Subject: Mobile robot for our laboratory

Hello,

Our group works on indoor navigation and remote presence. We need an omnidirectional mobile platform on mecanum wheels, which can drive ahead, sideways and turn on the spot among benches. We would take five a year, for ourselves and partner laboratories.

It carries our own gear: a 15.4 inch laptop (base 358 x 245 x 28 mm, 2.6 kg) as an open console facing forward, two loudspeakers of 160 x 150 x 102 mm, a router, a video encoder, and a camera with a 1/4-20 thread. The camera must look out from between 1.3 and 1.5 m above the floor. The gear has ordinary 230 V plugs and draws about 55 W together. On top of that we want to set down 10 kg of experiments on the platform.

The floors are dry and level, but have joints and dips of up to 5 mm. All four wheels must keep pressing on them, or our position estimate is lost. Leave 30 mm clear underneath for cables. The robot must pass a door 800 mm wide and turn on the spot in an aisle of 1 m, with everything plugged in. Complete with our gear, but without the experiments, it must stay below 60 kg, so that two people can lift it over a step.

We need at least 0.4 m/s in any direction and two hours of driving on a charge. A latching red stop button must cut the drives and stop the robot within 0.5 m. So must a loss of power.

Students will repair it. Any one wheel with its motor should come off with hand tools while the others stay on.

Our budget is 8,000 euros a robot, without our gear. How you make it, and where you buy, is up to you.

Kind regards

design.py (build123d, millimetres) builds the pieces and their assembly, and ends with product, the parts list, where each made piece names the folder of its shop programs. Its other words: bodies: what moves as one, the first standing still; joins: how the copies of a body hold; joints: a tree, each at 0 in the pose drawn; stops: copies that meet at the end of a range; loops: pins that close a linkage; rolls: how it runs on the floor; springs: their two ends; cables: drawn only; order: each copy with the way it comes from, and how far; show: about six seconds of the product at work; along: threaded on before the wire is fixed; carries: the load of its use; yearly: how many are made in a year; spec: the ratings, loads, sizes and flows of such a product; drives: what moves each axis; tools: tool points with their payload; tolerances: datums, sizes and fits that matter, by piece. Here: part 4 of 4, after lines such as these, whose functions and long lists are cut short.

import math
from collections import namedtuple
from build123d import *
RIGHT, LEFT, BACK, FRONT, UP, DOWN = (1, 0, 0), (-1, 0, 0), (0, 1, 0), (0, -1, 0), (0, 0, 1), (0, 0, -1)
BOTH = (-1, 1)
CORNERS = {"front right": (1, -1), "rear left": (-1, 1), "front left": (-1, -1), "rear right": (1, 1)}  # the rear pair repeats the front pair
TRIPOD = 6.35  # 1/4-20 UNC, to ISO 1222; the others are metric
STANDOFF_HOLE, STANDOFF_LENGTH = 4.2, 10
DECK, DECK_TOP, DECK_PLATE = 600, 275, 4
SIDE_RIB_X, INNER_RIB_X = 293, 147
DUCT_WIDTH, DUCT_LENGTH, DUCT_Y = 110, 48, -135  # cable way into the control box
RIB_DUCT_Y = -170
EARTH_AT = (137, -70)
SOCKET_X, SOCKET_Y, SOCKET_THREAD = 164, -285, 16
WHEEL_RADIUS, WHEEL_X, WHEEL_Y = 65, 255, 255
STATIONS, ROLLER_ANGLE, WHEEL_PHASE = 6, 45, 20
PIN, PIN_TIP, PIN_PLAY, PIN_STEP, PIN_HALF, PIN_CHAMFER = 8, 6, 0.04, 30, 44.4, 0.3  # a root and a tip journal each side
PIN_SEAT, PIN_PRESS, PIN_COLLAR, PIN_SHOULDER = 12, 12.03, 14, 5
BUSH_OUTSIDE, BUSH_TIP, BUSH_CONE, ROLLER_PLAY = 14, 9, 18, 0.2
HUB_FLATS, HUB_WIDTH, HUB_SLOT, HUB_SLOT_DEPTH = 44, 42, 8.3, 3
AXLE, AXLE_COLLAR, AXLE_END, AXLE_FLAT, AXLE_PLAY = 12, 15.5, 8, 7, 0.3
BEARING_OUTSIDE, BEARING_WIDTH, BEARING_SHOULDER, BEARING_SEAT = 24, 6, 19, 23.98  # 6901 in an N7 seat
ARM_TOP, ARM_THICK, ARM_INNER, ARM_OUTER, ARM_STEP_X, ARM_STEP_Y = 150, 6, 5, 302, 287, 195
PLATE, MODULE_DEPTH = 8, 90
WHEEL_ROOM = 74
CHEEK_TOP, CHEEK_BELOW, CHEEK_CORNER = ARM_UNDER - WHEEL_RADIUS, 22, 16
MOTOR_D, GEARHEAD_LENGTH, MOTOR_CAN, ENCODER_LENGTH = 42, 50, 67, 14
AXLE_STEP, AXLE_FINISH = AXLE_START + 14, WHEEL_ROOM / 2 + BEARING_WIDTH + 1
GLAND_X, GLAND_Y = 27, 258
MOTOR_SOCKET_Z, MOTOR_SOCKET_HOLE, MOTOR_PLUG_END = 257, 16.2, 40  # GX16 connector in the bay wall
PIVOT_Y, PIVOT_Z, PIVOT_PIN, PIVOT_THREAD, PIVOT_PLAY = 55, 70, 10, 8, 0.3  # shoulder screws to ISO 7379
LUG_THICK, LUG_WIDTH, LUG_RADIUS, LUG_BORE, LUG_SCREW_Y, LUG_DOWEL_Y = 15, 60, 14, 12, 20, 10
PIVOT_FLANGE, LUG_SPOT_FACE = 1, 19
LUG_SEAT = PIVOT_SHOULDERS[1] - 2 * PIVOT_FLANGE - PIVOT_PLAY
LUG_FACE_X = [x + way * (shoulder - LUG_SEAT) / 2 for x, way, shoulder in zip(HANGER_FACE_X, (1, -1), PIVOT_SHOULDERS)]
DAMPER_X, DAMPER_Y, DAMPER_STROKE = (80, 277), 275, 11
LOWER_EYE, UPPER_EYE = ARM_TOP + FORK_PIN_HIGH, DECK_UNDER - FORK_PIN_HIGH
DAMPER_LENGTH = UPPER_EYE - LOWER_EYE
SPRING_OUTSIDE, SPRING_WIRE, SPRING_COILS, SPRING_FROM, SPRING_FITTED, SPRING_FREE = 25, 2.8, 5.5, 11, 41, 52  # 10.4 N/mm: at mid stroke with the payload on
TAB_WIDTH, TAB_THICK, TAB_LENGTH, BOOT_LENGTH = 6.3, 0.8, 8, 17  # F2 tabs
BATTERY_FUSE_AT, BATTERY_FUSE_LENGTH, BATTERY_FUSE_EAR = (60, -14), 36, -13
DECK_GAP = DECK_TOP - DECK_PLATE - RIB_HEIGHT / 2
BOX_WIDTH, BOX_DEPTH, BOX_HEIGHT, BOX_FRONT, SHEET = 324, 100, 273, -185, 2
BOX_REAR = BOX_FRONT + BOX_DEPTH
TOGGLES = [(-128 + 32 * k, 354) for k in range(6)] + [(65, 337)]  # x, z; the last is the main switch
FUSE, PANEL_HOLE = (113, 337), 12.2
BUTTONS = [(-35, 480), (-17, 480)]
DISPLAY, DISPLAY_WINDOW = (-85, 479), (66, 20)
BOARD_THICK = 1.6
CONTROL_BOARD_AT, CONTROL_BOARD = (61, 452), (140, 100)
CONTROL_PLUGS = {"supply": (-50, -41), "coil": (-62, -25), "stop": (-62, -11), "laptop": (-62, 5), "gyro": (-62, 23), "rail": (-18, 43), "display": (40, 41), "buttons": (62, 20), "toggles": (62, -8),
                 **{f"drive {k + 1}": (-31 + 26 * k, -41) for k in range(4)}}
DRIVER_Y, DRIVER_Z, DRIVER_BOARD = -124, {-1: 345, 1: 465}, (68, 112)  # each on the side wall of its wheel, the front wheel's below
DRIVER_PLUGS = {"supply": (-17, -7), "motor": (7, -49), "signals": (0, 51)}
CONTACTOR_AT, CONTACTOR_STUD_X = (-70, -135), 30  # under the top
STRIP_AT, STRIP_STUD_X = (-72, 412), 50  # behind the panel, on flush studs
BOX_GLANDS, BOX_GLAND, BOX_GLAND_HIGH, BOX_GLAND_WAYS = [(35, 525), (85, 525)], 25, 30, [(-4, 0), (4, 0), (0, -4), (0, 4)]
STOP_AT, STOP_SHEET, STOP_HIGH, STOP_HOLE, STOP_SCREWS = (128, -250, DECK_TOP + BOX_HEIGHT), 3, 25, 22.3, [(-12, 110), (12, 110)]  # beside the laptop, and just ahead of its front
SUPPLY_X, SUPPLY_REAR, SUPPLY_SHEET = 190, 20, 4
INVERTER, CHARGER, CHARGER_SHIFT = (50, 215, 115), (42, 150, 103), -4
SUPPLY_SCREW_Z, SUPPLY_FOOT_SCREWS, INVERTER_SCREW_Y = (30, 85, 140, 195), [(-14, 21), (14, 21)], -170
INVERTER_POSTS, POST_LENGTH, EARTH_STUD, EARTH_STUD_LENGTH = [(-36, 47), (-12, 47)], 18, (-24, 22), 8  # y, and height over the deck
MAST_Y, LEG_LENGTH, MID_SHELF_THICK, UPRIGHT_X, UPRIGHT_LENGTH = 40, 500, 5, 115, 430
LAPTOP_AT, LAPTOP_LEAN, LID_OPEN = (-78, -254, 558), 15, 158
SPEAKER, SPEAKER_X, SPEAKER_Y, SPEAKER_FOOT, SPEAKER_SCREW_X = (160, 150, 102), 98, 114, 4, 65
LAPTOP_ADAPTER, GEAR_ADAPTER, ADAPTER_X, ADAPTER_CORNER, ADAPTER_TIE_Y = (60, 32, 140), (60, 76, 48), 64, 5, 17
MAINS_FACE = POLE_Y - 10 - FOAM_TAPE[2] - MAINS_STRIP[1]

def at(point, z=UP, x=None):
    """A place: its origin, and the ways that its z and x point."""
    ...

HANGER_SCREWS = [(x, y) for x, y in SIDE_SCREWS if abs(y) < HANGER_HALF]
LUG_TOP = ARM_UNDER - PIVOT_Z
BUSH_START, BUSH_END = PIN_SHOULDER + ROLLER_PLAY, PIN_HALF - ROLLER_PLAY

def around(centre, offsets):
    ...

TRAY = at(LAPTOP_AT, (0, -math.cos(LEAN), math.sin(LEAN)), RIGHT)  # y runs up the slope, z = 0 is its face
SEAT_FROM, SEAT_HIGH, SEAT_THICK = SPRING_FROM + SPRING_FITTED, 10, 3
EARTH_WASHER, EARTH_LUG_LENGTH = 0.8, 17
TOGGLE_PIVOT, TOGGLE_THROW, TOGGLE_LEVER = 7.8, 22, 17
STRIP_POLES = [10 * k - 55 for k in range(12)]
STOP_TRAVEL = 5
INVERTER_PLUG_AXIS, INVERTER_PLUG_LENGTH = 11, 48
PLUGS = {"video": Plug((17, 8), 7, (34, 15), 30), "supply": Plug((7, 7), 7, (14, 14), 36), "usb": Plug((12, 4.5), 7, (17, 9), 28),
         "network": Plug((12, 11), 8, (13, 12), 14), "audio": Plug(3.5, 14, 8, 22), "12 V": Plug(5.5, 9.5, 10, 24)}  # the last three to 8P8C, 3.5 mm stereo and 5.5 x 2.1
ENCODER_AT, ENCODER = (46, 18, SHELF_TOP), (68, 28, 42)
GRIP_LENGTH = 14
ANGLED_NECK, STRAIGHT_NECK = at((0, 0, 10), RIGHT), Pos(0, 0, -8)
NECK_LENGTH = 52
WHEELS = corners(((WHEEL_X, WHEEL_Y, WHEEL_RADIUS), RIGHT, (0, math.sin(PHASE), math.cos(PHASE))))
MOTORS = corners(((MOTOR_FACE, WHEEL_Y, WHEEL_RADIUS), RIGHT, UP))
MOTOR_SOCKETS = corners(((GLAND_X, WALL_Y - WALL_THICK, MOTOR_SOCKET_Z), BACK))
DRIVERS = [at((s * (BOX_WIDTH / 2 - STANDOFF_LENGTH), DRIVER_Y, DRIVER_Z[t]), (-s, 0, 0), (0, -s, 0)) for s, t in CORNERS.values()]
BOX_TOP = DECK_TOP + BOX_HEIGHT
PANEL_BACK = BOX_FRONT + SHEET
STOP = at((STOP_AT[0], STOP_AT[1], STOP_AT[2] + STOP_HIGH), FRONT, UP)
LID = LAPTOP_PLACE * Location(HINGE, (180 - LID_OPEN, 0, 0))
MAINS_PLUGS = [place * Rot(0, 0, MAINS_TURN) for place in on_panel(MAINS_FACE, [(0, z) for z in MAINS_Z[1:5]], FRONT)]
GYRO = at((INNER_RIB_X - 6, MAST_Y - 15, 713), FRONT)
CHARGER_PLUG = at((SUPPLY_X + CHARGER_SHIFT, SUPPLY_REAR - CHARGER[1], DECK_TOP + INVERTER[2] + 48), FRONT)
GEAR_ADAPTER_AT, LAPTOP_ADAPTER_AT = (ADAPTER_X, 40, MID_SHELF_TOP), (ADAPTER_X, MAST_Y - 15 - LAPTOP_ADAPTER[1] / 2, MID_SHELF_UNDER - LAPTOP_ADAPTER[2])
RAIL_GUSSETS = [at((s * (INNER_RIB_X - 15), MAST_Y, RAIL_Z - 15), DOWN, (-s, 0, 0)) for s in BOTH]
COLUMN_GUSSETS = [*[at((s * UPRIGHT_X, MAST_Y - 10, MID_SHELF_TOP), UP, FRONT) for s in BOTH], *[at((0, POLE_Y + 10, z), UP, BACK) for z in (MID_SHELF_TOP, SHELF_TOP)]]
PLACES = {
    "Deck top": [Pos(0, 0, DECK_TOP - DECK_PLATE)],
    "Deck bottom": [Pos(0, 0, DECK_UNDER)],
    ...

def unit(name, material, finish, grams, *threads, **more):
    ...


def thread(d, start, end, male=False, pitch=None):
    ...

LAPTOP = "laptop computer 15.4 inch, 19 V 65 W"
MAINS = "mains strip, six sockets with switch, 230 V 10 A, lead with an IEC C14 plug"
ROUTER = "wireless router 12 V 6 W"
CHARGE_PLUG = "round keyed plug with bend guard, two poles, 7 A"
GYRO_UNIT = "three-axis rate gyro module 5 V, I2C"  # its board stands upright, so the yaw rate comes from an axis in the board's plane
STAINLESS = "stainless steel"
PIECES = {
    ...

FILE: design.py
    "Charger": unit("lithium iron phosphate charger 230 V to 29.2 V, 4 A, with output fuse", "aluminium", "#23252c paint", 700,
                    *[thread(4, [-CHARGER_SHIFT, 0, z - INVERTER[2]], [-CHARGER_SHIFT, -8, z - INVERTER[2]]) for z in SUPPLY_SCREW_Z[2:]]),
    "Charger plug": unit("keyed two-pole plug, 10 A", "PA6", "white plastic", 10),
    "Charge socket": unit("round panel socket M16, two poles, 7 A, with fuse", "zinc", "nickel plated", 14, thread(SOCKET_THREAD, [0, 0, 0], [0, 0, -10], True, 1)),
    "Charge socket nut": unit("panel nut M16 x 1", "brass", "nickel plated", 2, thread(SOCKET_THREAD, [0, 0, 0], [0, 0, 2.5], pitch=1)),
    "Charge plug": unit(CHARGE_PLUG, "PA6", "black plastic", 18),
    "Charge plug sleeve": unit(CHARGE_PLUG, "PVC", "yellow plastic", 6),
    "Laptop base": unit(LAPTOP, "PC-ABS", "#1c2022 plastic", 1750),
    "Laptop keyboard": unit(LAPTOP, "ABS", "#2b2f31 plastic", 130),
    "Laptop lid": unit(LAPTOP, "PC-ABS", "#1c2022 plastic", 300),
    "Laptop screen": unit(LAPTOP, "glass", "#f4f8ff plastic", 420),
    "Video plug": unit("VGA plug, 15 poles", "PVC", "#2f56c4 plastic", 22),
    "Laptop supply plug": unit("DC plug 7.4 mm", "PVC", "black plastic", 9),
    "USB plug": unit("USB A plug with serial converter", "PVC", "black plastic", 8),
    "Network plug": unit("network plug 8P8C with boot", "PC", "white plastic", 2),
    "Audio plug": unit("stereo jack plug 3.5 mm", "PVC", "black plastic", 3),
    "Gear supply plug": unit("DC plug 5.5 x 2.1", "PVC", "black plastic", 4),
    "Speaker": unit("active loudspeaker 230 V 10 W, with line input and link output", "ABS", "#17191f plastic", 950, *[thread(4, [s * SPEAKER_SCREW_X, 0, 0], [s * SPEAKER_SCREW_X, 0, 10]) for s in BOTH]),
    "Router": unit(ROUTER, "ABS", "white plastic", 222),
    "Router aerial": unit(ROUTER, "ABS", "black plastic", 8),
    "Camera": unit("stereo network camera 12 V 4 W, with tilting head, on its post", "ABS", "black plastic", 200, thread(TRIPOD, [0, 0, 0], [0, 0, 14])),
    "Camera screw, nylon patch": unit("button head socket screw 1/4-20 UNC x 1/2", "stainless steel", STAINLESS, 4, thread(TRIPOD, [0, 0, 0], [0, 0, -2 * TRIPOD], True)),
    "Video encoder": unit("video encoder 12 V 5 W, from its own VGA lead to the network", "steel", "#aebccb paint", 90),
    "Gear adapter": unit("mains adapter 230 V to 12 V 24 W, with a three-way lead", "PC", "black plastic", 240),
    "Laptop adapter": unit("mains adapter 230 V to 19 V 90 W", "PC", "black plastic", 380),
    "Gyro module": unit(GYRO_UNIT, "FR4", "#1f9a68 plastic", 8),
    "Gyro socket": unit(GYRO_UNIT, "PA6", "white plastic", 2),
    "Mains strip": unit(MAINS, "PC", "white plastic", 380),
    "Mains rocker": unit(MAINS, "PC", "#b3261e plastic", 6),
    "Inverter plug": unit("angled appliance plug IEC 60320 C14, 10 A", "PVC", "#22252a plastic", 30),
    "Angled mains plug": unit("angled mains plug CEE 7/4", "PVC", "#22252a plastic", 40),
    "Straight mains plug": unit("straight mains plug CEE 7/4", "PVC", "#22252a plastic", 40),
}
PIECES |= {f"{name} cord grip": unit(PIECES[name]["bought"], "PVC", "black plastic", 2) for name in ("Laptop adapter", "Gear adapter", "Speaker", "Mains strip", "Video encoder")}


# ---------------------------------------------------------------- bodies, joins and joints

def copies(*names):
    return [f"{name}-{k + 1}" for name in names for k in range(len(PLACES[name]))]


def some(name, *numbers):
    return [f"{name}-{n}" for n in numbers]


def share(corner, *names):
    """The copies that belong to one corner."""
    return [f"{name}-{corner * n + k + 1}" for name in names for n in [len(PLACES[name]) // 4] for k in range(n)]


def place_of(copy):
    name, _, number = copy.rpartition("-")
    return Plane(PLACES[name][int(number) - 1])


def numbers(vector):
    return [round(v, 4) + 0 for v in vector]


def joint(name, kind, on, moves, point, axis, **more):
    return {"name": name, "type": kind, "on": on, "moves": moves, "at": numbers(point), "axis": numbers(axis), **more}


def paired(first, second, how):
    return [[a, b, how] for a, b in zip(first, second)]


def swing(stroke):
    """The arm's angle when its dampers are shorter by stroke."""
    lower, upper = (math.hypot(DAMPER_Y - PIVOT_Y, z - PIVOT_Z) for z in (LOWER_EYE, UPPER_EYE))
    between = lambda length: math.degrees(math.acos((lower**2 + upper**2 - length**2) / (2 * lower * upper)))
    return round(between(DAMPER_LENGTH) - between(DAMPER_LENGTH - stroke), 2)


ARM_PLATES, HUBS = copies("Mirrored arm plate", "Arm plate"), copies("Right hub", "Left hub")
bodies, joints, loops, stops, springs, drives = {"frame": ["Deck top-1"]}, [], [], [], [], []
for k, (corner, (s, t)) in enumerate(CORNERS.items()):
    arm, wheel = f"{corner} arm", f"{corner} wheel"
    bodies[arm] = [ARM_PLATES[k], *share(k, "Arm screw", "Cheek dowel", "Pivot lug", "Lug dowel", "Pivot bush", "Lug screw", "Cheek", "Bearing outer ring", "Motor plate", "End plate", "Box floor",
                                         "Box floor screw", "Box cover", "Gearhead", "Motor", "Motor screw", "Cable gland", "Lower fork", "Lower fork screw", "Lower damper pin")]
    bodies[wheel] = [HUBS[k], *share(k, "Motor shaft", "Coupling hub", "Coupling spider", "Set screw, thread lock", "Axle", "Axle key", "Axle spacer", "Bearing inner ring",
                                     "Roller carrier", "Carrier screw", "Roller pin", "Roller washer", "Roller screw, thread lock")]
    joints.append(joint(f"{corner} swing", "hinge", "frame", arm, (s * sum(LUG_FACE_X) / 2, t * PIVOT_Y, PIVOT_Z), (t, 0, 0), range=[swing(-DAMPER_STROKE), swing(DAMPER_STROKE)]))
    joints.append(joint(wheel, "hinge", arm, wheel, WHEELS[k].position, LEFT))
    drives.append({"joint": wheel, "by": share(k, "Gearhead", "Motor shaft"), "rated": 2.7, "peak": 5, "speed": 660, "brake": False})  # no holding brake: its driver brakes it through a resistor
    for n, (roller, bush) in enumerate(zip(share(k, "Roller"), share(k, "Roller bush")), 1):
        name, place = f"{corner} roller {n}", place_of(roller)
        bodies[name] = [roller, bush]
        joints.append(joint(name, "hinge", wheel, name, place.from_local_coords((0, 0, PIN_HALF / 2)), place.z_dir))
    for side, x, body, piston in zip(("inner", "outer"), DAMPER_X, share(k, "Damper body"), share(k, "Damper rod")):
        damper, rod_body = f"{corner} {side} damper", f"{corner} {side} piston"
        bodies[damper], bodies[rod_body] = [body], [piston]
        joints.append(joint(damper, "hinge", arm, damper, (s * x, t * DAMPER_Y, LOWER_EYE), RIGHT, range=[-8, 8]))
        joints.append(joint(rod_body, "slide", damper, rod_body, (s * x, t * DAMPER_Y, LOWER_EYE + 40), UP, range=[-DAMPER_STROKE, DAMPER_STROKE]))
        loops.append({"between": [rod_body, "frame"], "at": [s * x, t * DAMPER_Y, UPPER_EYE], "axis": RIGHT})
    bodies[damper] += share(k, "Spring")
    bodies[rod_body] += share(k, "Spring seat")
    springs.append({"copy": f"Spring-{k + 1}", "from": [damper, [s * x, t * DAMPER_Y, LOWER_EYE + SPRING_FROM]], "to": [rod_body, [s * x, t * DAMPER_Y, LOWER_EYE + SEAT_FROM]]})
    stops += [{"joint": f"{corner} swing", "at": swing(way * DAMPER_STROKE), "between": [piston, body]} for way in BOTH]

bodies["stop button"] = ["Emergency stop head-1"]
joints.append(joint("stop button", "slide", "frame", "stop button", STOP.position, BACK, range=[0, STOP_TRAVEL], holds_by=["Emergency stop head-1", "Emergency stop body-1"]))
for n, (lever, switch) in enumerate(zip(copies("Toggle lever"), copies("Toggle switch")), 1):
    bodies[f"toggle {n}"] = [lever]
    joints.append(joint(f"toggle {n}", "hinge", "frame", f"toggle {n}", place_of(lever).from_local_coords((0, 0, TOGGLE_PIVOT)), RIGHT, range=[0, TOGGLE_THROW], holds_by=[lever, switch]))

bodies["laptop lid"] = copies("Laptop lid", "Laptop screen")
joints.append(joint("laptop lid", "hinge", "frame", "laptop lid", LID.position, RIGHT, range=[0, LID_OPEN - 3], holds_by=["Laptop lid-1", "Laptop base-1"]))  # on the tray it shuts as far as the hooks
# Push buttons, the mains rocker and the laptop's keys move inside their units, and have no joints

joins = [
    *[join for name in ("Pivot bush", "Lug dowel") for join in paired(copies(name), [lug for lug in copies("Pivot lug") for _ in BOTH], "press")],
    *paired(copies("Cheek dowel"), copies("Cheek"), "press"),
    *paired(copies("Bearing outer ring"), copies("Cheek"), "press"),
    *paired(copies("Bearing inner ring"), [axle for axle in copies("Axle") for _ in BOTH], "press"),  # a light push fit on js5
    *paired(copies("Roller pin"), copies("Roller carrier"), "press"),
    *paired(copies("Roller"), copies("Roller bush"), "overmould"),
    *paired(copies("Spring seat"), copies("Damper rod")[1::2], "snap"),
    *[[piece, "Hatch liner-1", "glue"] for piece in copies("Battery hatch", "Battery pad")],
    *[[nut, "Deck top-1", "press"] for nut in copies("Hatch nut")],
    *paired(copies("Wall nut"), some("Bay wall", 1, 1, 1, 1, 2, 2, 2, 2), "press"),
    *paired(copies("Rib bush", "Shelf nut", "Pole cap", "Beam cap"), ["Inner rib-2", "Top shelf-1", "Pole-1", *copies("Shelf beam")], "press"),
    ["Duct edging-1", "Control chassis-1", "glue"],
    *[[nut, "Control chassis-1", "press"] for nut in copies("Chassis nut", "Strip stud", "Contactor stud", "Driver standoff", "Control standoff", "Display standoff")],
    *[[tape, held, "glue"] for tape in copies("Foam tape") for held in ("Mains strip-1", "Pole-1")],
    *[[tie, "Mains strip-1", "tie"] for tie in copies("Strip tie")],
    ["Mains rocker-1", "Mains strip-1", "press"],  # it comes clipped into the strip
    ["Adapter tie-1", "Laptop adapter-1", "tie"],
    # Plugs are held by their contact springs, and pull out by hand
    *[[plug, "Mains strip-1", "press"] for plug in copies("Angled mains plug", "Straight mains plug")],
    *[[plug, "Laptop base-1", "press"] for plug in copies("Video plug", "Laptop supply plug", "USB plug")],
    ["Charger plug-1", "Charger-1", "press"],
    ["Inverter plug-1", "Inverter-1", "press"],
    *paired(copies("Battery terminal boot"), some("Battery", 1, 1, 2, 2), "press"),
    *paired(copies("Network plug"), ["Laptop base-1", "Camera-1", "Video encoder-1", *3 * ["Router-1"]], "press"),
    *paired(copies("Audio plug"), ["Laptop base-1", *some("Speaker", 1, 2, 2)], "press"),
    *paired(copies("Gear supply plug"), copies("Camera", "Video encoder", "Router"), "press"),
    ["Charge plug-1", "Charge socket-1", "press"],
    *[[pad, "Laptop tray-1", "glue"] for pad in copies("Laptop pad")],
    *paired(copies("Hook pad"), copies("Laptop hook"), "glue"),
    # The laptop stands on the tray's lip, between its side stops and behind two hooks, and slides out upward
    *[["Laptop base-1", under, "rests"] for under in copies("Laptop tray", "Laptop pad")],
    # The laboratory's light gear is stuck on with double-sided tape, which is not drawn
    *paired(copies("Router", "Video encoder", "Gear adapter", "Laptop adapter", "Gyro module"), ["Speaker-2", "Top shelf-1", "Mid shelf-1", "Lower rail-1", "Mast leg-2"], "glue"),
]


# ---------------------------------------------------------------- order of assembly

def put(names, way=None, travel=40):
    """Steps that bring copies in from one way; without a way, each comes along its own z, as a screw does."""
    ways = {}
    for name in names:
        ways.setdefault(tuple(numbers(way or place_of(name).z_dir)), []).append(name)
    return [{"put": them, "from": list(direction), "travel": travel} for direction, them in ways.items()]


def backward(names, travel=30):
    """The same for sockets and clinch parts, which come from behind and go in the way their own z points."""
    return [step for name in names for step in put([name], -place_of(name).z_dir, travel)]


def into_gusset(screws, gussets):
    """Each screw is brought in from the side, in front of its hole."""
    return [{"put": [screw], "path": [numbers(place_of(screw).z_dir * 34), numbers(Plane(gusset).y_dir * 40)]} for screw, gusset in zip(screws, gussets)]


def from_rear(names, travel, level=DECK_TOP + BOX_HEIGHT / 2):
    """Each comes in through the control box's rear at that level, and ends along its own z."""
    start = lambda name: place_of(name).from_local_coords((0, 0, travel))
    return [{"put": [name], "path": [numbers(place_of(name).z_dir * travel), [0, round(DRIVER_Y - start(name).Y), round(level - start(name).Z)], [0, BOX_DEPTH, 0]]} for name in names]


def group(name, way, travel, *steps, path=None):
    """Built aside, then brought in as one."""
    return [{"group": name, "steps": [step for run in steps for step in run]}, *([{"put": [f"@{name}"], "path": path}] if path else put([f"@{name}"], way, travel))]


def corded(name):
    return copies(name, f"{name} cord grip")


def first(*names):
    return [{"put": list(names)}]


def roller_steps(n):
    carrier, both = place_of(f"Roller carrier-{n}"), (2 * n - 1, 2 * n)
    halves = [group(f"roller half {h}", place_of(f"Roller-{h}").z_dir, 45, first(f"Roller bush-{h}"), put([f"Roller-{h}"], travel=45)) for h in both]
    return [*group(f"roller {n}", carrier.x_dir, 40, first(f"Roller carrier-{n}"), put([f"Roller pin-{n}"], travel=55), *halves,
                   put(some("Roller washer", *both), travel=10), put(some("Roller screw, thread lock", *both), travel=20)),
            *put(some("Carrier screw", *both))]


def arm_steps(k, corner):
    s, t = CORNERS[corner]
    mine, out, inward = lambda *names: share(k, *names), (s, 0, 0), (-s, 0, 0)
    cheeks = [[first(cheek), put([dowel], UP, 20), put(rings, place_of(cheek).z_dir, 15)] for cheek, dowel, *rings in zip(*map(mine, ("Cheek", "Cheek dowel", "Bearing outer ring", "Bearing inner ring")))]
    screws, hubs, set_screws = mine("Arm screw"), mine("Coupling hub"), mine("Set screw, thread lock")
    wheel = group(f"{corner} wheel", DOWN, 20, first(*mine("Axle")), put(mine("Axle key"), travel=10),
                  group(f"{corner} hub", out, 70, first(HUBS[k]), *[roller_steps(STATIONS * k + n + 1) for n in range(STATIONS)]), put(mine("Axle spacer"), out, 30),
                  group(f"{corner} inner cheek", inward, 30, *cheeks[0]), group(f"{corner} outer cheek", out, 20, *cheeks[1]), put(hubs[1:], inward, 20), put(set_screws[1:], travel=15))
    motor = group(f"{corner} motor", inward, 20, first(*mine("Motor plate")), put(mine("Gearhead", "Motor", "Motor shaft"), inward), put(mine("Motor screw")),
                  put(hubs[:1], out, 20), put(set_screws[:1], travel=15), put(mine("Coupling spider"), out, 20))
    lugs = [group(f"{corner} lug {n + 1}", DOWN, 20, first(lug), put(mine("Pivot bush")[2 * n:2 * n + 2], travel=15), put(mine("Lug dowel")[2 * n:2 * n + 2], UP, 20))
            for n, lug in enumerate(mine("Pivot lug"))]
    return group(f"{corner} arm", (0, t, 0), 300, first(ARM_PLATES[k]), put(mine("Lower fork")), put(mine("Lower fork screw")), put(mine("Cable gland")), *lugs, put(mine("Lug screw")),
                 wheel, put(screws[:4]), motor, put(screws[4:6]), put(mine("End plate"), DOWN), put(screws[6:]),
                 put(mine("Box cover"), DOWN, 110), put(mine("Box floor"), DOWN), put(mine("Box floor screw")))


def damper_steps(k, corner):
    """An arm is pinned to its hangers and its dampers, and plugged in, before the next one comes."""
    mine, end = lambda name: share(k, name), (0, CORNERS[corner][1], 0)
    inner, outer = zip(mine("Damper body"), mine("Damper rod"))
    return [*put(mine("Inner pivot screw") + mine("Outer pivot screw")), *put(inner, end), *put(mine("Lower damper pin")[:1] + mine("Upper damper pin")[:1], travel=30),
            *group(f"{corner} strut", end, 40, first(*outer), put(mine("Spring"), UP, 70), put(mine("Spring seat"), (-CORNERS[corner][0], 0, 0), 20)),
            *put(mine("Lower damper pin")[1:] + mine("Upper damper pin")[1:], travel=30), *put(mine("Motor plug"))]


def member(name, way, travel, *nuts):
    """A profile with its nuts slid in from its first end."""
    start = place_of(name)
    depth = lambda nut: start.to_local_coords(place_of(nut).origin).Z
    return group(f"{name} with nuts", way, travel, first(name), *[put([nut], -start.z_dir, round(depth(nut) + 10)) for nut in sorted(nuts, key=depth, reverse=True)])


deck_screws, stay_screws, gussets, gusset_screws_30 = copies("Deck screw"), copies("Stay screw"), copies("Large gusset"), copies("Large gusset screw")
order = [step for run in (
    first("Bay floor-1"),
    put(copies("Centre hanger"), DOWN, 20), put(["Bay frame-1"]), put(copies("Centre hanger screw")),
    *[group(f"bay side {n}", UP, 40, first(f"Bay side-{n}"), put(some("Hanger stay", 2 * n - 1, 2 * n)), put(stay_screws[2 * n - 2:2 * n])) for n in (1, 2)], put(copies("Bay floor screw")),
    *[group(f"bay wall {n}", way, 40, first(f"Bay wall-{n}"), put(copies("Wall nut")[4 * n - 4:4 * n], travel=10), backward(some("Motor socket", n, n + 2)), put(some("Motor socket nut", n, n + 2)))
      for n, way in ((1, FRONT), (2, BACK))], put(copies("Wall screw")),
    group("lower deck", UP, 50, first("Deck bottom-1"), put(copies("Upper fork")), put(copies("Upper fork screw")), put(["Battery fuse-1"]), put(["Battery fuse screw-1"])),
    # The leads of the motor sockets are laid on the lower deck before the upper one closes it.
    put(copies("Side rib", "Inner rib", "Deck spacer")), put(["Rib bush-1"], travel=15),
    group("upper deck", UP, 30, first("Deck top-1"), put(copies("Hatch nut"), travel=10), put(["Charge socket-1"]), put(["Charge socket nut-1"])),
    put(deck_screws[:-len(HANGER_SCREWS)]), put(copies("Deck nut")), put(copies("Side hanger"), DOWN, 30), put(deck_screws[-len(HANGER_SCREWS):] + stay_screws[4:]),
    *[steps(k, corner) for k, corner in enumerate(CORNERS) for steps in (arm_steps, damper_steps)],
    member("Mast leg-1", UP, 20, *some("Leg nut", 1, 2, 5, 7)), member("Mast leg-2", UP, 20, *some("Leg nut", 3, 4, 6)),
    put(gussets[:4]), put(copies("Foot screw")), put(gusset_screws_30[:4]),
    # The control box is fitted out and wired on the bench, through its open rear.
    group("control box", UP, 20, first("Control chassis-1"), from_rear(copies("Chassis nut", "Duct edging"), 15),
          backward(copies("Driver standoff", "Control standoff", "Display standoff", "Strip stud", "Contactor stud")), put(copies("Box gland")), from_rear(copies("Box gland nut"), 25),
          *[put([switch, lever], BACK) for switch, lever in zip(copies("Toggle switch"), copies("Toggle lever"))], put(copies("Fuse holder", "Push button")), put(copies("Panel nut")),
          put(copies("Control board", "Terminal strip")), put(copies("Display module", "Display glass"), BACK), put(copies("Control board screw", "Display screw", "Strip nut")),
          from_rear(some("Driver board", 1, 3), 8), from_rear(some("Driver board", 2, 4), 25, DRIVER_Z[1] - 25), from_rear(copies("Driver screw"), 50),
          from_rear(["Contactor-1"], 60), from_rear(copies("Contactor nut"), 50),
          put(["Stop bracket-1"]), put(copies("Stop bracket screw, thread lock")), put(copies("Emergency stop body", "Emergency stop head")),
          put(["Emergency stop nut-1"], BACK), put(["Emergency stop contacts-1"], BACK)),
    from_rear(copies("Chassis screw, thread lock"), 15), *[put([name], travel=15) for name in copies("Earth lock washer", "Earth lug", "Earth screw")],
    put(["Supply bracket-1"]), put(copies("Supply bracket screw, thread lock")), put(["Inverter-1"], RIGHT), put(["Charger-1"], RIGHT), put(copies("Supply screw, thread lock"), travel=15),
    put(["Charger plug-1"]), put(["Inverter plug-1"]), put(copies("Charge plug", "Charge plug sleeve")),
    group("mast", UP, 40, first("Mid shelf-1"),
          member("Upright-1", UP, 20, "Column nut-1", "Brace nut-1"), member("Upright-2", UP, 20, "Column nut-2", "Brace nut-3"), member("Pole-1", UP, 20, "Column nut-3", "Column nut-4"),
          put(copies("Column screw")), member("Lower rail-1", DOWN, 20, *copies("Lower rail nut")), member("Laptop arm-1", DOWN, 20, *copies("Laptop arm nut")), put(copies("Mid shelf screw")),
          group("top shelf", UP, 20, first("Top shelf-1"), put(["Shelf nut-1"], travel=10), member("Upper rail-1", DOWN, 20, *copies("Upper rail nut")),
                *[member(f"Shelf beam-{n}", DOWN, 20, *some("Shelf beam nut", 2 * n - 1, 2 * n), f"Brace nut-{2 * n}") for n in (1, 2)], put(copies("Top shelf screw, thread lock"))),
          put(copies("Upright screw")), put(copies("Small gusset")), into_gusset(copies("Small gusset screw"), 2 * COLUMN_GUSSETS), put(copies("Shelf brace")), put(copies("Brace screw, thread lock"))),
    put(copies("Leg screw, thread lock")), put(gussets[4:]), into_gusset(gusset_screws_30[4:], 2 * RAIL_GUSSETS), put(copies("Pole cap", "Beam cap")),
    group("tray", None, None, first("Laptop tray-1"), put(copies("Laptop hook"), -Plane(TRAY).y_dir, 100), put(copies("Hook pad"), Plane(TRAY).y_dir), put(copies("Tray strut"), -Plane(TRAY).z_dir),
          put(copies("Hook screw, thread lock", "Laptop pad"), travel=15), path=[[0, 0, 0.5], [0, -320, 0]]),
    put(copies("Tray screw, thread lock")), [{"put": [screw], "path": [[0, -30, 0], [s * DECK / 2, 0, 0]]} for s, screw in zip(BOTH, copies("Strut screw, thread lock"))],
    put(corded("Speaker"), UP), put(copies("Speaker screw, nylon patch")), put(copies("Router", "Router aerial"), UP), put(["Camera-1"], UP, 120), put(["Camera screw, nylon patch-1"]), put(corded("Video encoder")),
    put(corded("Gear adapter"), UP), put(corded("Laptop adapter"), FRONT), put(copies("Gyro module", "Gyro socket")),
    put(copies("Foam tape")), put(corded("Mains strip") + ["Mains rocker-1"], FRONT), [{"put": copies("Strip tie", "Adapter tie"), "in_place": "tied"}], put(copies("Angled mains plug", "Straight mains plug"), travel=60),
    put(copies("Laptop base", "Laptop keyboard", "Laptop lid", "Laptop screen"), Plane(TRAY).y_dir, 60),
    put(copies("Video plug", "Laptop supply plug", "USB plug", "Network plug", "Audio plug", "Gear supply plug"), travel=20),
    # Cover and batteries go in last, so that they come out first.
    [{"put": ["Control cover-1"], "path": [[0, 35, 0], [-BOX_WIDTH - 20, 0, 0]]}], put(copies("Cover screw, thread lock")),
    put(copies("Battery"), UP, 120), [{"put": copies("Battery terminal boot"), "path": [[0, -15, 0], [0, 0, 40]]}],
    group("hatch", UP, 30, first("Battery hatch-1"), put(["Hatch liner-1"], DOWN), put(copies("Battery pad"))), put(copies("Hatch screw")),
) for step in run]


# ---------------------------------------------------------------- cables

def lead(d, colour, *corners, body="frame"):
    """A cable laid round these corners in the widest bends that fit."""
    points = [Vector(c) for c in corners]
    runs = [b - a for a, b in zip(points, points[1:])]
    ways = [run.normalized() for run in runs]
    halves = [0, *[math.tan(math.radians(a.get_angle(b)) / 2) for a, b in zip(ways, ways[1:])], 0]
    fits = [run.length / (a + b + 1e-9) for run, a, b in zip(runs, halves, halves[1:])]
    through = [(points[0], ways[0])]
    for point, before, after, half, *room in zip(points[1:], ways, ways[1:], halves[1:], fits, fits[1:]):
        radius, secant = min(*room, 15 * d), math.hypot(1, half)
        middle = point + (after - before) * radius * half * secant / (2 * secant + 2)
        through += [(point - before * radius * half, before), (middle, (before + after).normalized()), (point + after * radius * half, after)]
    through.append((points[-1], ways[-1]))
    apart = [now for now, later in zip(through, through[1:]) if (later[0] - now[0]).length > 2] + through[-1:]
    return {"d": d, "finish": f"{colour} plastic", "through": [[body, [round(v, 1) for v in point], numbers(way)] for point, way in apart]}


def wire(d, colour, start, end, y, *between):
    """A wire in the control box, between two terminals (point, way); it leaves each along its way, and runs at depth y."""
    def leaving(point, way):
        corner = Vector(point) + Vector(way) * (8 + 3 * d)
        on_run = (point[0], y, point[2]) if way[1] else (corner.X, y, corner.Z)
        return [point, on_run] if way[1] else [point, corner, on_run] if point[1] < STRIP_REACH else [point, corner]
    return lead(d, colour, *leaving(*start), *[(x, y, z) for x, z in between], *leaving(*end)[::-1])


def control_plug(name, shift=0):
    x, z = CONTROL_PLUGS[name]
    return (CONTROL_BOARD_AT[0] - x + shift, BOX_FRONT + STANDOFF_LENGTH + BOARD_THICK + SOCKET_HIGH, CONTROL_BOARD_AT[1] + z), BACK


def driver_plug(k, name, shift=0):
    (x, y), board = DRIVER_PLUGS[name], Plane(DRIVERS[k])
    return tuple(board.from_local_coords((x + shift, y, BOARD_THICK + SOCKET_HIGH))), numbers(board.z_dir)


def toggle_tab(number, lower=False):
    x, z = TOGGLES[number - 1]
    return (x, PANEL_BACK + 28, z - 9.5 * lower), BACK


def pole(number, way):
    """The mouth of a pole of the terminal strip, above or below."""
    return (STRIP_AT[0] + STRIP_POLES[number - 1], PANEL_BACK + 5, STRIP_AT[1] + way[2] * 9.5), way


def contactor_tab(s, t):
    return (CONTACTOR_AT[0] + 12 * s, CONTACTOR_AT[1] + 9 * t, BOX_TOP - SHEET - 40), DOWN


def from_duct(d, colour, pole_number, y, *corners):
    """Along the corners to the duct, and up to the lower mouth of a pole."""
    (x, mouth_y, z), _ = pole(pole_number, DOWN)
    return lead(d, colour, *corners, (x, y, 345), (x, y, z - 20), (x, mouth_y, z - 20), (x, mouth_y, z))


def out_of_box(d, colour, start, y, gland, way, *corners):
    """From a terminal in the control box, at depth y to a gland, straight through one of its ways, and on."""
    x, z = around(BOX_GLANDS[gland], BOX_GLAND_WAYS)[way]
    inside = wire(d, colour, start, ((x, BOX_REAR - 11, z), FRONT), y)
    outside = lead(d, colour, *[(x, BOX_REAR + BOX_GLAND_HIGH + beyond, z) for beyond in (2, 22)], *corners)
    return {**inside, "through": inside["through"] + outside["through"]}


def to_inverter(colour, start, y, way, post):
    post_y, post_z = INVERTER_POSTS[post]
    end = (INVERTER_SIDE - POST_LENGTH, post_y, DECK_TOP + post_z)
    return out_of_box(4, colour, start, y, 1, way, (120, post_y, 440), (120, *end[1:]), end)


def tip(place, length, beyond=0):
    return tuple((place * Pos(0, 0, length + beyond)).position)


def plugged(name, number, kind, beyond=30):
    """The end of a plug, and a corner behind it."""
    place = PLACES[name][number - 1]
    return tip(place, PLUGS[kind].long), tip(place, PLUGS[kind].long, beyond)


def network(number, beyond=25):
    return plugged("Network plug", number, "network", beyond)


def audio(number, beyond=18):
    return plugged("Audio plug", number, "audio", beyond)


def gear_supply(number, *corners):
    """One branch of the 12 V adapter's lead."""
    x, y, z = GEAR_ADAPTER_AT
    return lead(3.5, "black", (x, y, z + GEAR_ADAPTER[2]), (x, y, 870), *corners, *plugged("Gear supply plug", number, "12 V", 20)[::-1])


def mains_tip(number, beyond):
    neck = MAINS_PLUGS[number - 1] * (STRAIGHT_NECK if number > 1 else ANGLED_NECK)
    return tip(neck, NECK_LENGTH), tip(neck, NECK_LENGTH, beyond)


def cord_grip(name, number=1):
    return tip(PLACES[f"{name} cord grip"][number - 1], GRIP_LENGTH)


def motor_cable(k, corner):
    """From the motor's socket up through the arm's gland, and in a free bow to its plug, which is soldered on when the lead is through the gland."""
    s, t = CORNERS[corner]
    x, socket, end = s * GLAND_X, tuple((MOTORS[k] * Pos(24, 0, -GEARHEAD_LENGTH - MOTOR_CAN - 9)).position), tip(MOTOR_SOCKETS[k], MOTOR_PLUG_END)
    on_arm = lead(6, "white", socket, (*socket[:2], 105), *[(x, t * GLAND_Y, z) for z in (122, 135, 173, 186)], (x, t * (GLAND_Y + 14), 200), body=f"{corner} arm")
    on_frame = lead(6, "white", (x, t * 294, 228), (x, t * 294, MOTOR_SOCKET_Z), end)
    return {**on_arm, "through": on_arm["through"] + on_frame["through"]}


def socket_lead(k, corner):
    """From the back of a motor socket, between the deck's plates and up through the duct to its driver."""
    s, t = CORNERS[corner]
    (end, _), start = driver_plug(k, "motor"), tip(MOTOR_SOCKETS[k], -12)
    if t < 0:
        return lead(6, "white", start, (start[0], end[1], start[2]), (start[0], *end[1:]), end)
    lane = [(s * 8, y, start[2]) for y in (165, 0, DUCT_Y)]  # between the batteries
    return lead(6, "white", start, (start[0], 205, start[2]), *lane, (s * 8, DUCT_Y, 295), (s * 40, end[1], 345), (s * 40, *end[1:]), end)


def battery_tab(number, beyond=0):
    """The mouth of a terminal boot; from the left they are minus, plus, minus, plus."""
    return tuple((PLACES["Battery terminal boot"][number - 1] * Pos(0, -BOOT_LENGTH - beyond, 0)).position)


def battery_fuse_end(way, beyond=0):
    return BATTERY_FUSE_AT[0] + way * (BATTERY_FUSE_LENGTH / 2 + beyond), BATTERY_FUSE_AT[1], DECK_GAP


def charge_wire(shift, x):
    """Corners from the deck's socket through the inner rib to the duct."""
    z = DECK_GAP + shift
    return [(SOCKET_X, SOCKET_Y + 6.5, z), (SOCKET_X + 8, RIB_DUCT_Y - 50, z), *[(x, RIB_DUCT_Y, z) for x in (SOCKET_X + 8, INNER_RIB_X + 6, INNER_RIB_X - 6, 120)], (x, DUCT_Y - 14, z), (x, DUCT_Y - 14, 293)]


SOCKET_HIGH, STRIP_REACH = 6, PANEL_BACK + 10
FUSE_TABS = [((FUSE[0] + s * 3, BOX_FRONT + 36, FUSE[1]), BACK) for s in BOTH]
DISPLAY_HEADER = (DISPLAY[0] - 12, BOX_FRONT + STANDOFF_LENGTH + 9, DISPLAY[1] + 15.5), BACK
INVERTER_SIDE, EARTH_END = SUPPLY_X - INVERTER[0] / 2, (EARTH_AT[0], EARTH_AT[1] + EARTH_LUG_LENGTH, DECK_TOP + 3)
EARTH_POST = (INVERTER_SIDE - EARTH_STUD_LENGTH, EARTH_STUD[0], DECK_TOP + EARTH_STUD[1])
INVERTER_LEAD = PLACES["Inverter plug"][0] * at((0, 0, INVERTER_PLUG_AXIS), FRONT)

# Supply rails, and what hangs on them
#   24 V, 17 A at rated torque and 26 A for seconds, in 4 mm2:  two 12.8 V 18 Ah batteries in series, each with its own protection against a short circuit, a 30 A fuse at the plus tab,
#       the 20 A panel fuse and the main switch (toggle 7), to poles 9 to 12 of the strip; poles 5 to 8 are 0 V.
#   24 V drive, 19 A at peak:  from the contactor to poles 1 to 4, and by an orange and a black wire of 1.5 mm2 to each of four drivers (slow fuse 5 A).
#       The control board charges this rail through 33 ohm before the contactor closes, and reads it, so that it finds a welded contact.
#       Each motor (2.8 A rated, 1.6 ohm) and its encoder reach their driver by a white six-core cable with a plug at the bay wall.
#       The driver measures the motor's current and chops it at 4.8 A; the controller reads it too, and allows more than 2.8 A for two seconds only.
#       The stop button's first contact lies in series with the contactor's coil, and its second feeds the drivers' relays: either cuts all four drives.
#   24 V control, 0.3 A:  toggle 6 to the control board (fuse 1 A), whose converter gives 5 V, 1 A to the controller, the encoders, the display and the gyro.
#       A nine-core cable to each driver carries the commands and the relay's feed out, and pulses and current back; toggles 1 to 4 and both buttons are inputs; the laptop talks by a serial lead.
#   230 V, 0.3 A on the mean and 0.6 A at most, of the inverter's 1.3 A:  toggle 5 to the inverter's posts; in its outlet is the plug of the mains strip, which feeds the speakers and two adapters:
#       19 V, 4.7 A for the laptop, and 12 V, 2 A by a three-way lead for router (0.5 A), camera (0.3 A) and video encoder (0.4 A).
#       A green and yellow wire bonds the inverter's earth stud to a screw of its own in the deck; the mains units on the mast have closed plastic cases.
#   Signals:  the laptop's sound goes to the right speaker and on to the left one, and its video signal to the encoder; laptop, camera and encoder each have a network lead to the router.
#   Charging, 29.2 V, 4 A:  the charger to the fused deck socket, ahead of the main switch; its mains lead is plugged in only while the robot is parked.
cables = [
    # Batteries and distribution
    lead(4, "blue", battery_tab(2), battery_tab(2, 16), battery_tab(3, 16), battery_tab(3)),
    lead(4, "red", battery_tab(4), battery_fuse_end(1, 24), battery_fuse_end(1)),
    lead(4, "red", battery_fuse_end(-1), battery_fuse_end(-1, 22), (20, -60, DECK_GAP), (44, -95, DECK_GAP), (44, -126, DECK_GAP), (44, -126, 305), (FUSE_TABS[1][0][0], -126, FUSE[1]), FUSE_TABS[1][0]),
    from_duct(4, "black", 8, -126, battery_tab(1), battery_tab(1, 30), (-90, -60, DECK_GAP), (-40, -85, DECK_GAP), (-40, -126, DECK_GAP), (-40, -126, 295)),
    wire(4, "red", FUSE_TABS[0], toggle_tab(7), -130),
    wire(4, "red", pole(12, DOWN), toggle_tab(7, True), -134),
    lead(2.5, "red", *charge_wire(1.5, 48), (80, -138, 315), (TOGGLES[6][0], -138, TOGGLES[6][1]), toggle_tab(7)[0]),
    from_duct(2.5, "black", 7, -140, *charge_wire(-1.5, 12)),
    # Contactor and drives
    wire(4, "red", pole(9, UP), contactor_tab(1, -1), -144),
    wire(4, "orange", pole(4, UP), contactor_tab(-1, -1), -144),
    *[wire(2.5, "orange", pole(*mouth), driver_plug(k, "supply", -2), y, *between) for k, (mouth, y, *between) in enumerate((
        ((4, DOWN), -112, (60, 372)), ((3, UP), -150), ((3, DOWN), -140), ((2, UP), -112, (60, 440))))],
    *[wire(2.5, "black", pole(*mouth), driver_plug(k, "supply", 2), y, *between) for k, (mouth, y, *between) in enumerate((
        ((6, DOWN), -108, (60, 368)), ((5, UP), -146), ((5, DOWN), -136), ((6, UP), -108, (60, 444))))],
    *[cable(k, corner) for cable in (motor_cable, socket_lead) for k, corner in enumerate(CORNERS)],
    *[wire(5, "grey", control_plug(f"drive {k + 1}"), driver_plug(k, "signals"), y, *between) for k, (y, *between) in enumerate(((-128,), (-116, (-105, 460)), (-122,), (-120, (100, 470))))],
    *[wire(2, colour, control_plug("coil", s), contactor_tab(s, 1), -128 + 2 * s) for s, colour in zip(BOTH, ("red", "blue"))],
    *[wire(2, "orange", control_plug("rail", s), pole(1, UP), -152 + s) for s in BOTH],
    out_of_box(4, "black", control_plug("stop"), -140, 0, 3, (94, -35, STOP_AT[2] + STOP_HIGH), (STOP_AT[0], -120, STOP_AT[2] + STOP_HIGH), (STOP_AT[0], STOP_AT[1] + 47, STOP_AT[2] + STOP_HIGH)),
    # Control
    wire(2.5, "red", pole(11, DOWN), toggle_tab(6, True), -142),
    wire(2.5, "red", toggle_tab(6), control_plug("supply", 2), -143),
    wire(2.5, "black", pole(7, UP), control_plug("supply", -2), -148),
    *[wire(1.5, "grey", toggle_tab(n, lower), control_plug("toggles"), -132 - 3 * n) for n in range(1, 5) for lower in (False, True)],
    *[wire(1.5, "grey", ((x + s * 2.5, BOX_FRONT + 20, z), BACK), control_plug("buttons"), -150 + s) for x, z in BUTTONS for s in BOTH],
    wire(3, "grey", DISPLAY_HEADER, control_plug("display"), -154),
    out_of_box(3, "black", control_plug("gyro"), -146, 0, 1, (150, -30, 600), (160, -25, 690), (GYRO.position.X - 16, -25, 715), (GYRO.position.X - 16, MAST_Y - 25, 715)),
    out_of_box(3.5, "black", control_plug("laptop"), -134, 0, 0, (10, -40, 600), (-180, -130, 640), (-330, -200, 700), (-385, -225, 660), *plugged("USB plug", 1, "usb", 40)[::-1]),
    # Inverter, charger and mains
    wire(4, "red", pole(10, DOWN), toggle_tab(5, True), -128),
    to_inverter("red", toggle_tab(5), -116, 1, 0),
    to_inverter("black", pole(8, UP), -122, 0, 1),
    lead(3, "#9fc131", EARTH_POST, (EARTH_AT[0], *EARTH_POST[1:]), (EARTH_AT[0], -42, EARTH_END[2]), EARTH_END),
    lead(7, "black", tip(CHARGER_PLUG, 10), tip(CHARGER_PLUG, 10, 45), (SOCKET_X + 6, SOCKET_Y + 10, 425), (SOCKET_X, SOCKET_Y, 385), (SOCKET_X, SOCKET_Y, DECK_TOP + 38)),
    lead(8, "black", tip(INVERTER_LEAD, INVERTER_PLUG_LENGTH), tip(INVERTER_LEAD, INVERTER_PLUG_LENGTH, 26), (160, -256, 281), (55, -268, 281), (30, -252, 335), (90, -226, 410), (160, -203, 455),
         (159, -195, 560), (143, -120, 654), (124, -62, 750), (20, -70, 880), (0, MAINS_FACE + 19, 940), cord_grip("Mains strip")),
    lead(6, "black", *mains_tip(1, 25), (-85, -60, 1060), (-70, -20, 1000), (-55, -30, 1120), (-60, -35, 1250), cord_grip("Speaker")),
    lead(6, "black", *mains_tip(2, 40), (10, -150, 1000), (70, -90, 900), (150, -20, 990), (138, -32, 1150), (134, -32, 1268), cord_grip("Speaker", 2)),
    lead(6, "black", *mains_tip(3, 28), (20, -135, 960), (45, -90, 850), (55, -45, 805), cord_grip("Gear adapter")),
    lead(6, "black", *mains_tip(4, 22), (-5, -132, 930), (60, -90, 820), (120, -55, 790), (105, -55, 680), (60, -55, 700), (60, -55, 750), cord_grip("Laptop adapter")),
    # Laptop and gear
    lead(4, "black", LAPTOP_ADAPTER_AT, (*LAPTOP_ADAPTER_AT[:2], 595), (20, -40, 620), (35, -75, 670), (-130, -110, 665), (-310, -180, 700), *plugged("Laptop supply plug", 1, "supply", 35)[::-1]),
    lead(6, "black", *plugged("Video plug", 1, "video", 48), (-330, -215, 660), (-398, -205, 650), (-365, -190, 705), (-290, -160, 640), (-20, -95, 665), (85, -78, 800), (80, -40, 944),
         (32, -12, 1000), (30, -26, 1135), (24, -26, 1295), (24, ENCODER_AT[1], 1295), cord_grip("Video encoder")),
    lead(3, "black", *audio(1), (30, -110, 850), (125, -30, 1000), (122, -28, 1245), audio(3)[0]),
    lead(3, "black", *audio(4, 14), *audio(2, 14)[::-1]),
    gear_supply(1, (48, -10, 1100), (38, -24, 1200), (36, -10, 1400)),
    gear_supply(2, (56, -10, 1100), (44, -24, 1200), (46, -14, 1299)),
    gear_supply(3, (140, 0, 850), (191, 5, 989), (216, 10, 1119), (210, 5, 1272)),
    lead(5, "black", *network(4, 34), (68, -26, 1215), (66, -30, 1105), (24, -38, 1080), (52, -34, 1200), (60, -22, 1296), *network(3, 27)[::-1]),
    lead(5, "white", *network(5, 33), (84, -24, 1216), (103, -20, 1100), (150, -10, 1060), (188, 0, 990), (130, -5, 985), (62, -10, 1070), (16, -22, 1150),
         (17, -20, 1240), (12, 6, 1290), (8, 70, 1400), *network(2)[::-1]),
    lead(5, "white", *network(6, 33), (110, -24, 1211), (100, -28, 1100), (55, -25, 1075), (97, -22, 990), (165, -20, 1024), (125, -30, 1080), (70, -45, 1000),
         (50, -110, 860), *network(1, 31)[::-1]),
]

WHEEL_JOINTS = [f"{corner} wheel" for corner in CORNERS]


def arms_at(*strokes):
    return {f"{corner} swing": swing(stroke) for corner, stroke in zip(CORNERS, strokes)}


show = [
    {"move": {"roll": -200}, "seconds": 1},
    {"move": {"roll": -300, **arms_at(10, 0, 10, 0)}, "seconds": 0.4, "steady": True},
    {"move": {"roll": -400, **arms_at(0, 0, 0, 0)}, "seconds": 0.4, "steady": True},
    {"move": {"roll": -710}, "seconds": 0.8, "steady": True},
    {"move": {"roll": -810, **arms_at(0, 10, 0, 10)}, "seconds": 0.4, "steady": True},
    {"move": {"roll": -910, **arms_at(0, 0, 0, 0)}, "seconds": 0.6},
    {"move": {"roll": 0}, "seconds": 2.4},
    {"move": {"stop button": STOP_TRAVEL}, "seconds": 0.3},
]


def drawing(datums, *features):
    return {"general": "ISO 2768-mK", "datums": datums, "features": list(features)}


def fit(point, size, position=0.05, ra=0.8):
    return {"at": point, "size": size, "position": position, "ra": ra}


def face(point, place):
    return {"at": point, "place": place}


tolerances = {
    "Cheek": drawing([(CHEEK_TOP, 0, PLATE / 2), (CHEEK_TOP / 2, 0, PLATE)], fit((BEARING_SEAT / 2, 0, PLATE - BEARING_WIDTH / 2), "JS7")),  # about 23.98, which is 24 N7
    "Axle": drawing([(AXLE / 2, 0, AXLE_FINISH - 3), (AXLE_COLLAR / 2 - 1, 0, -HUB_WIDTH / 2)], *[fit((AXLE / 2, 0, s * (WHEEL_ROOM + BEARING_WIDTH) / 2), "js5", 0.02, 0.4) for s in BOTH]),
    "Roller pin": drawing([(PIN_PRESS / 2, 0, 0), (PIN_SEAT / 2 - 1, 0, PIN_SHOULDER)], *[face((PIN_TIP / 2 - 0.6, 0, s * PIN_HALF), 0.05) for s in BOTH], face((PIN_SEAT / 2 - 1, 0, -PIN_SHOULDER), 0.05)),
    "Roller bush": drawing([(PIN / 2, 0, BUSH_CONE), (BUSH_OUTSIDE / 2 - 1, 0, BUSH_START)], face((BUSH_TIP / 2 - 0.5, 0, BUSH_END), 0.05)),  # with the pin's, 0.25 to 0.55 of end float
    "Pivot lug": drawing([(LUG_TOP / 2, 0, 0), (LUG_BORE / 2, 0, LUG_SEAT / 2)], face((LUG_SPOT_FACE / 2 - 1, 0, LUG_SEAT), 0.05)),
}

product = {
    "name": "Mecanum wheel mobile robot",
    "yearly": 5,
    "pieces": PIECES,
    "bodies": bodies,
    "joins": joins,
    "joints": joints,
    "loops": loops,
    "stops": stops,
    "springs": springs,
    "drives": drives,
    "rolls": {"along": BACK, "wheels": [[name, *share(k, "Roller")] for k, name in enumerate(WHEEL_JOINTS)]},  # one of its three motions on the floor
    "tools": [{"on": "Battery hatch-1", "at": [0, 150, DECK_TOP + DECK_PLATE], "payload_kg": 10}],
    "carries": [{"on": ["Battery hatch-1"], "newtons": 100}],
    "tolerances": tolerances,
    "cables": cables,
    "order": order,
    "show": show,
    "spec": {"grams": 52000, "volts": 24, "watts": 150, "run_hours": 2, "size": [2 * ARM_OUTER, 2 * (WHEEL_Y + WHEEL_RADIUS), None]},
}
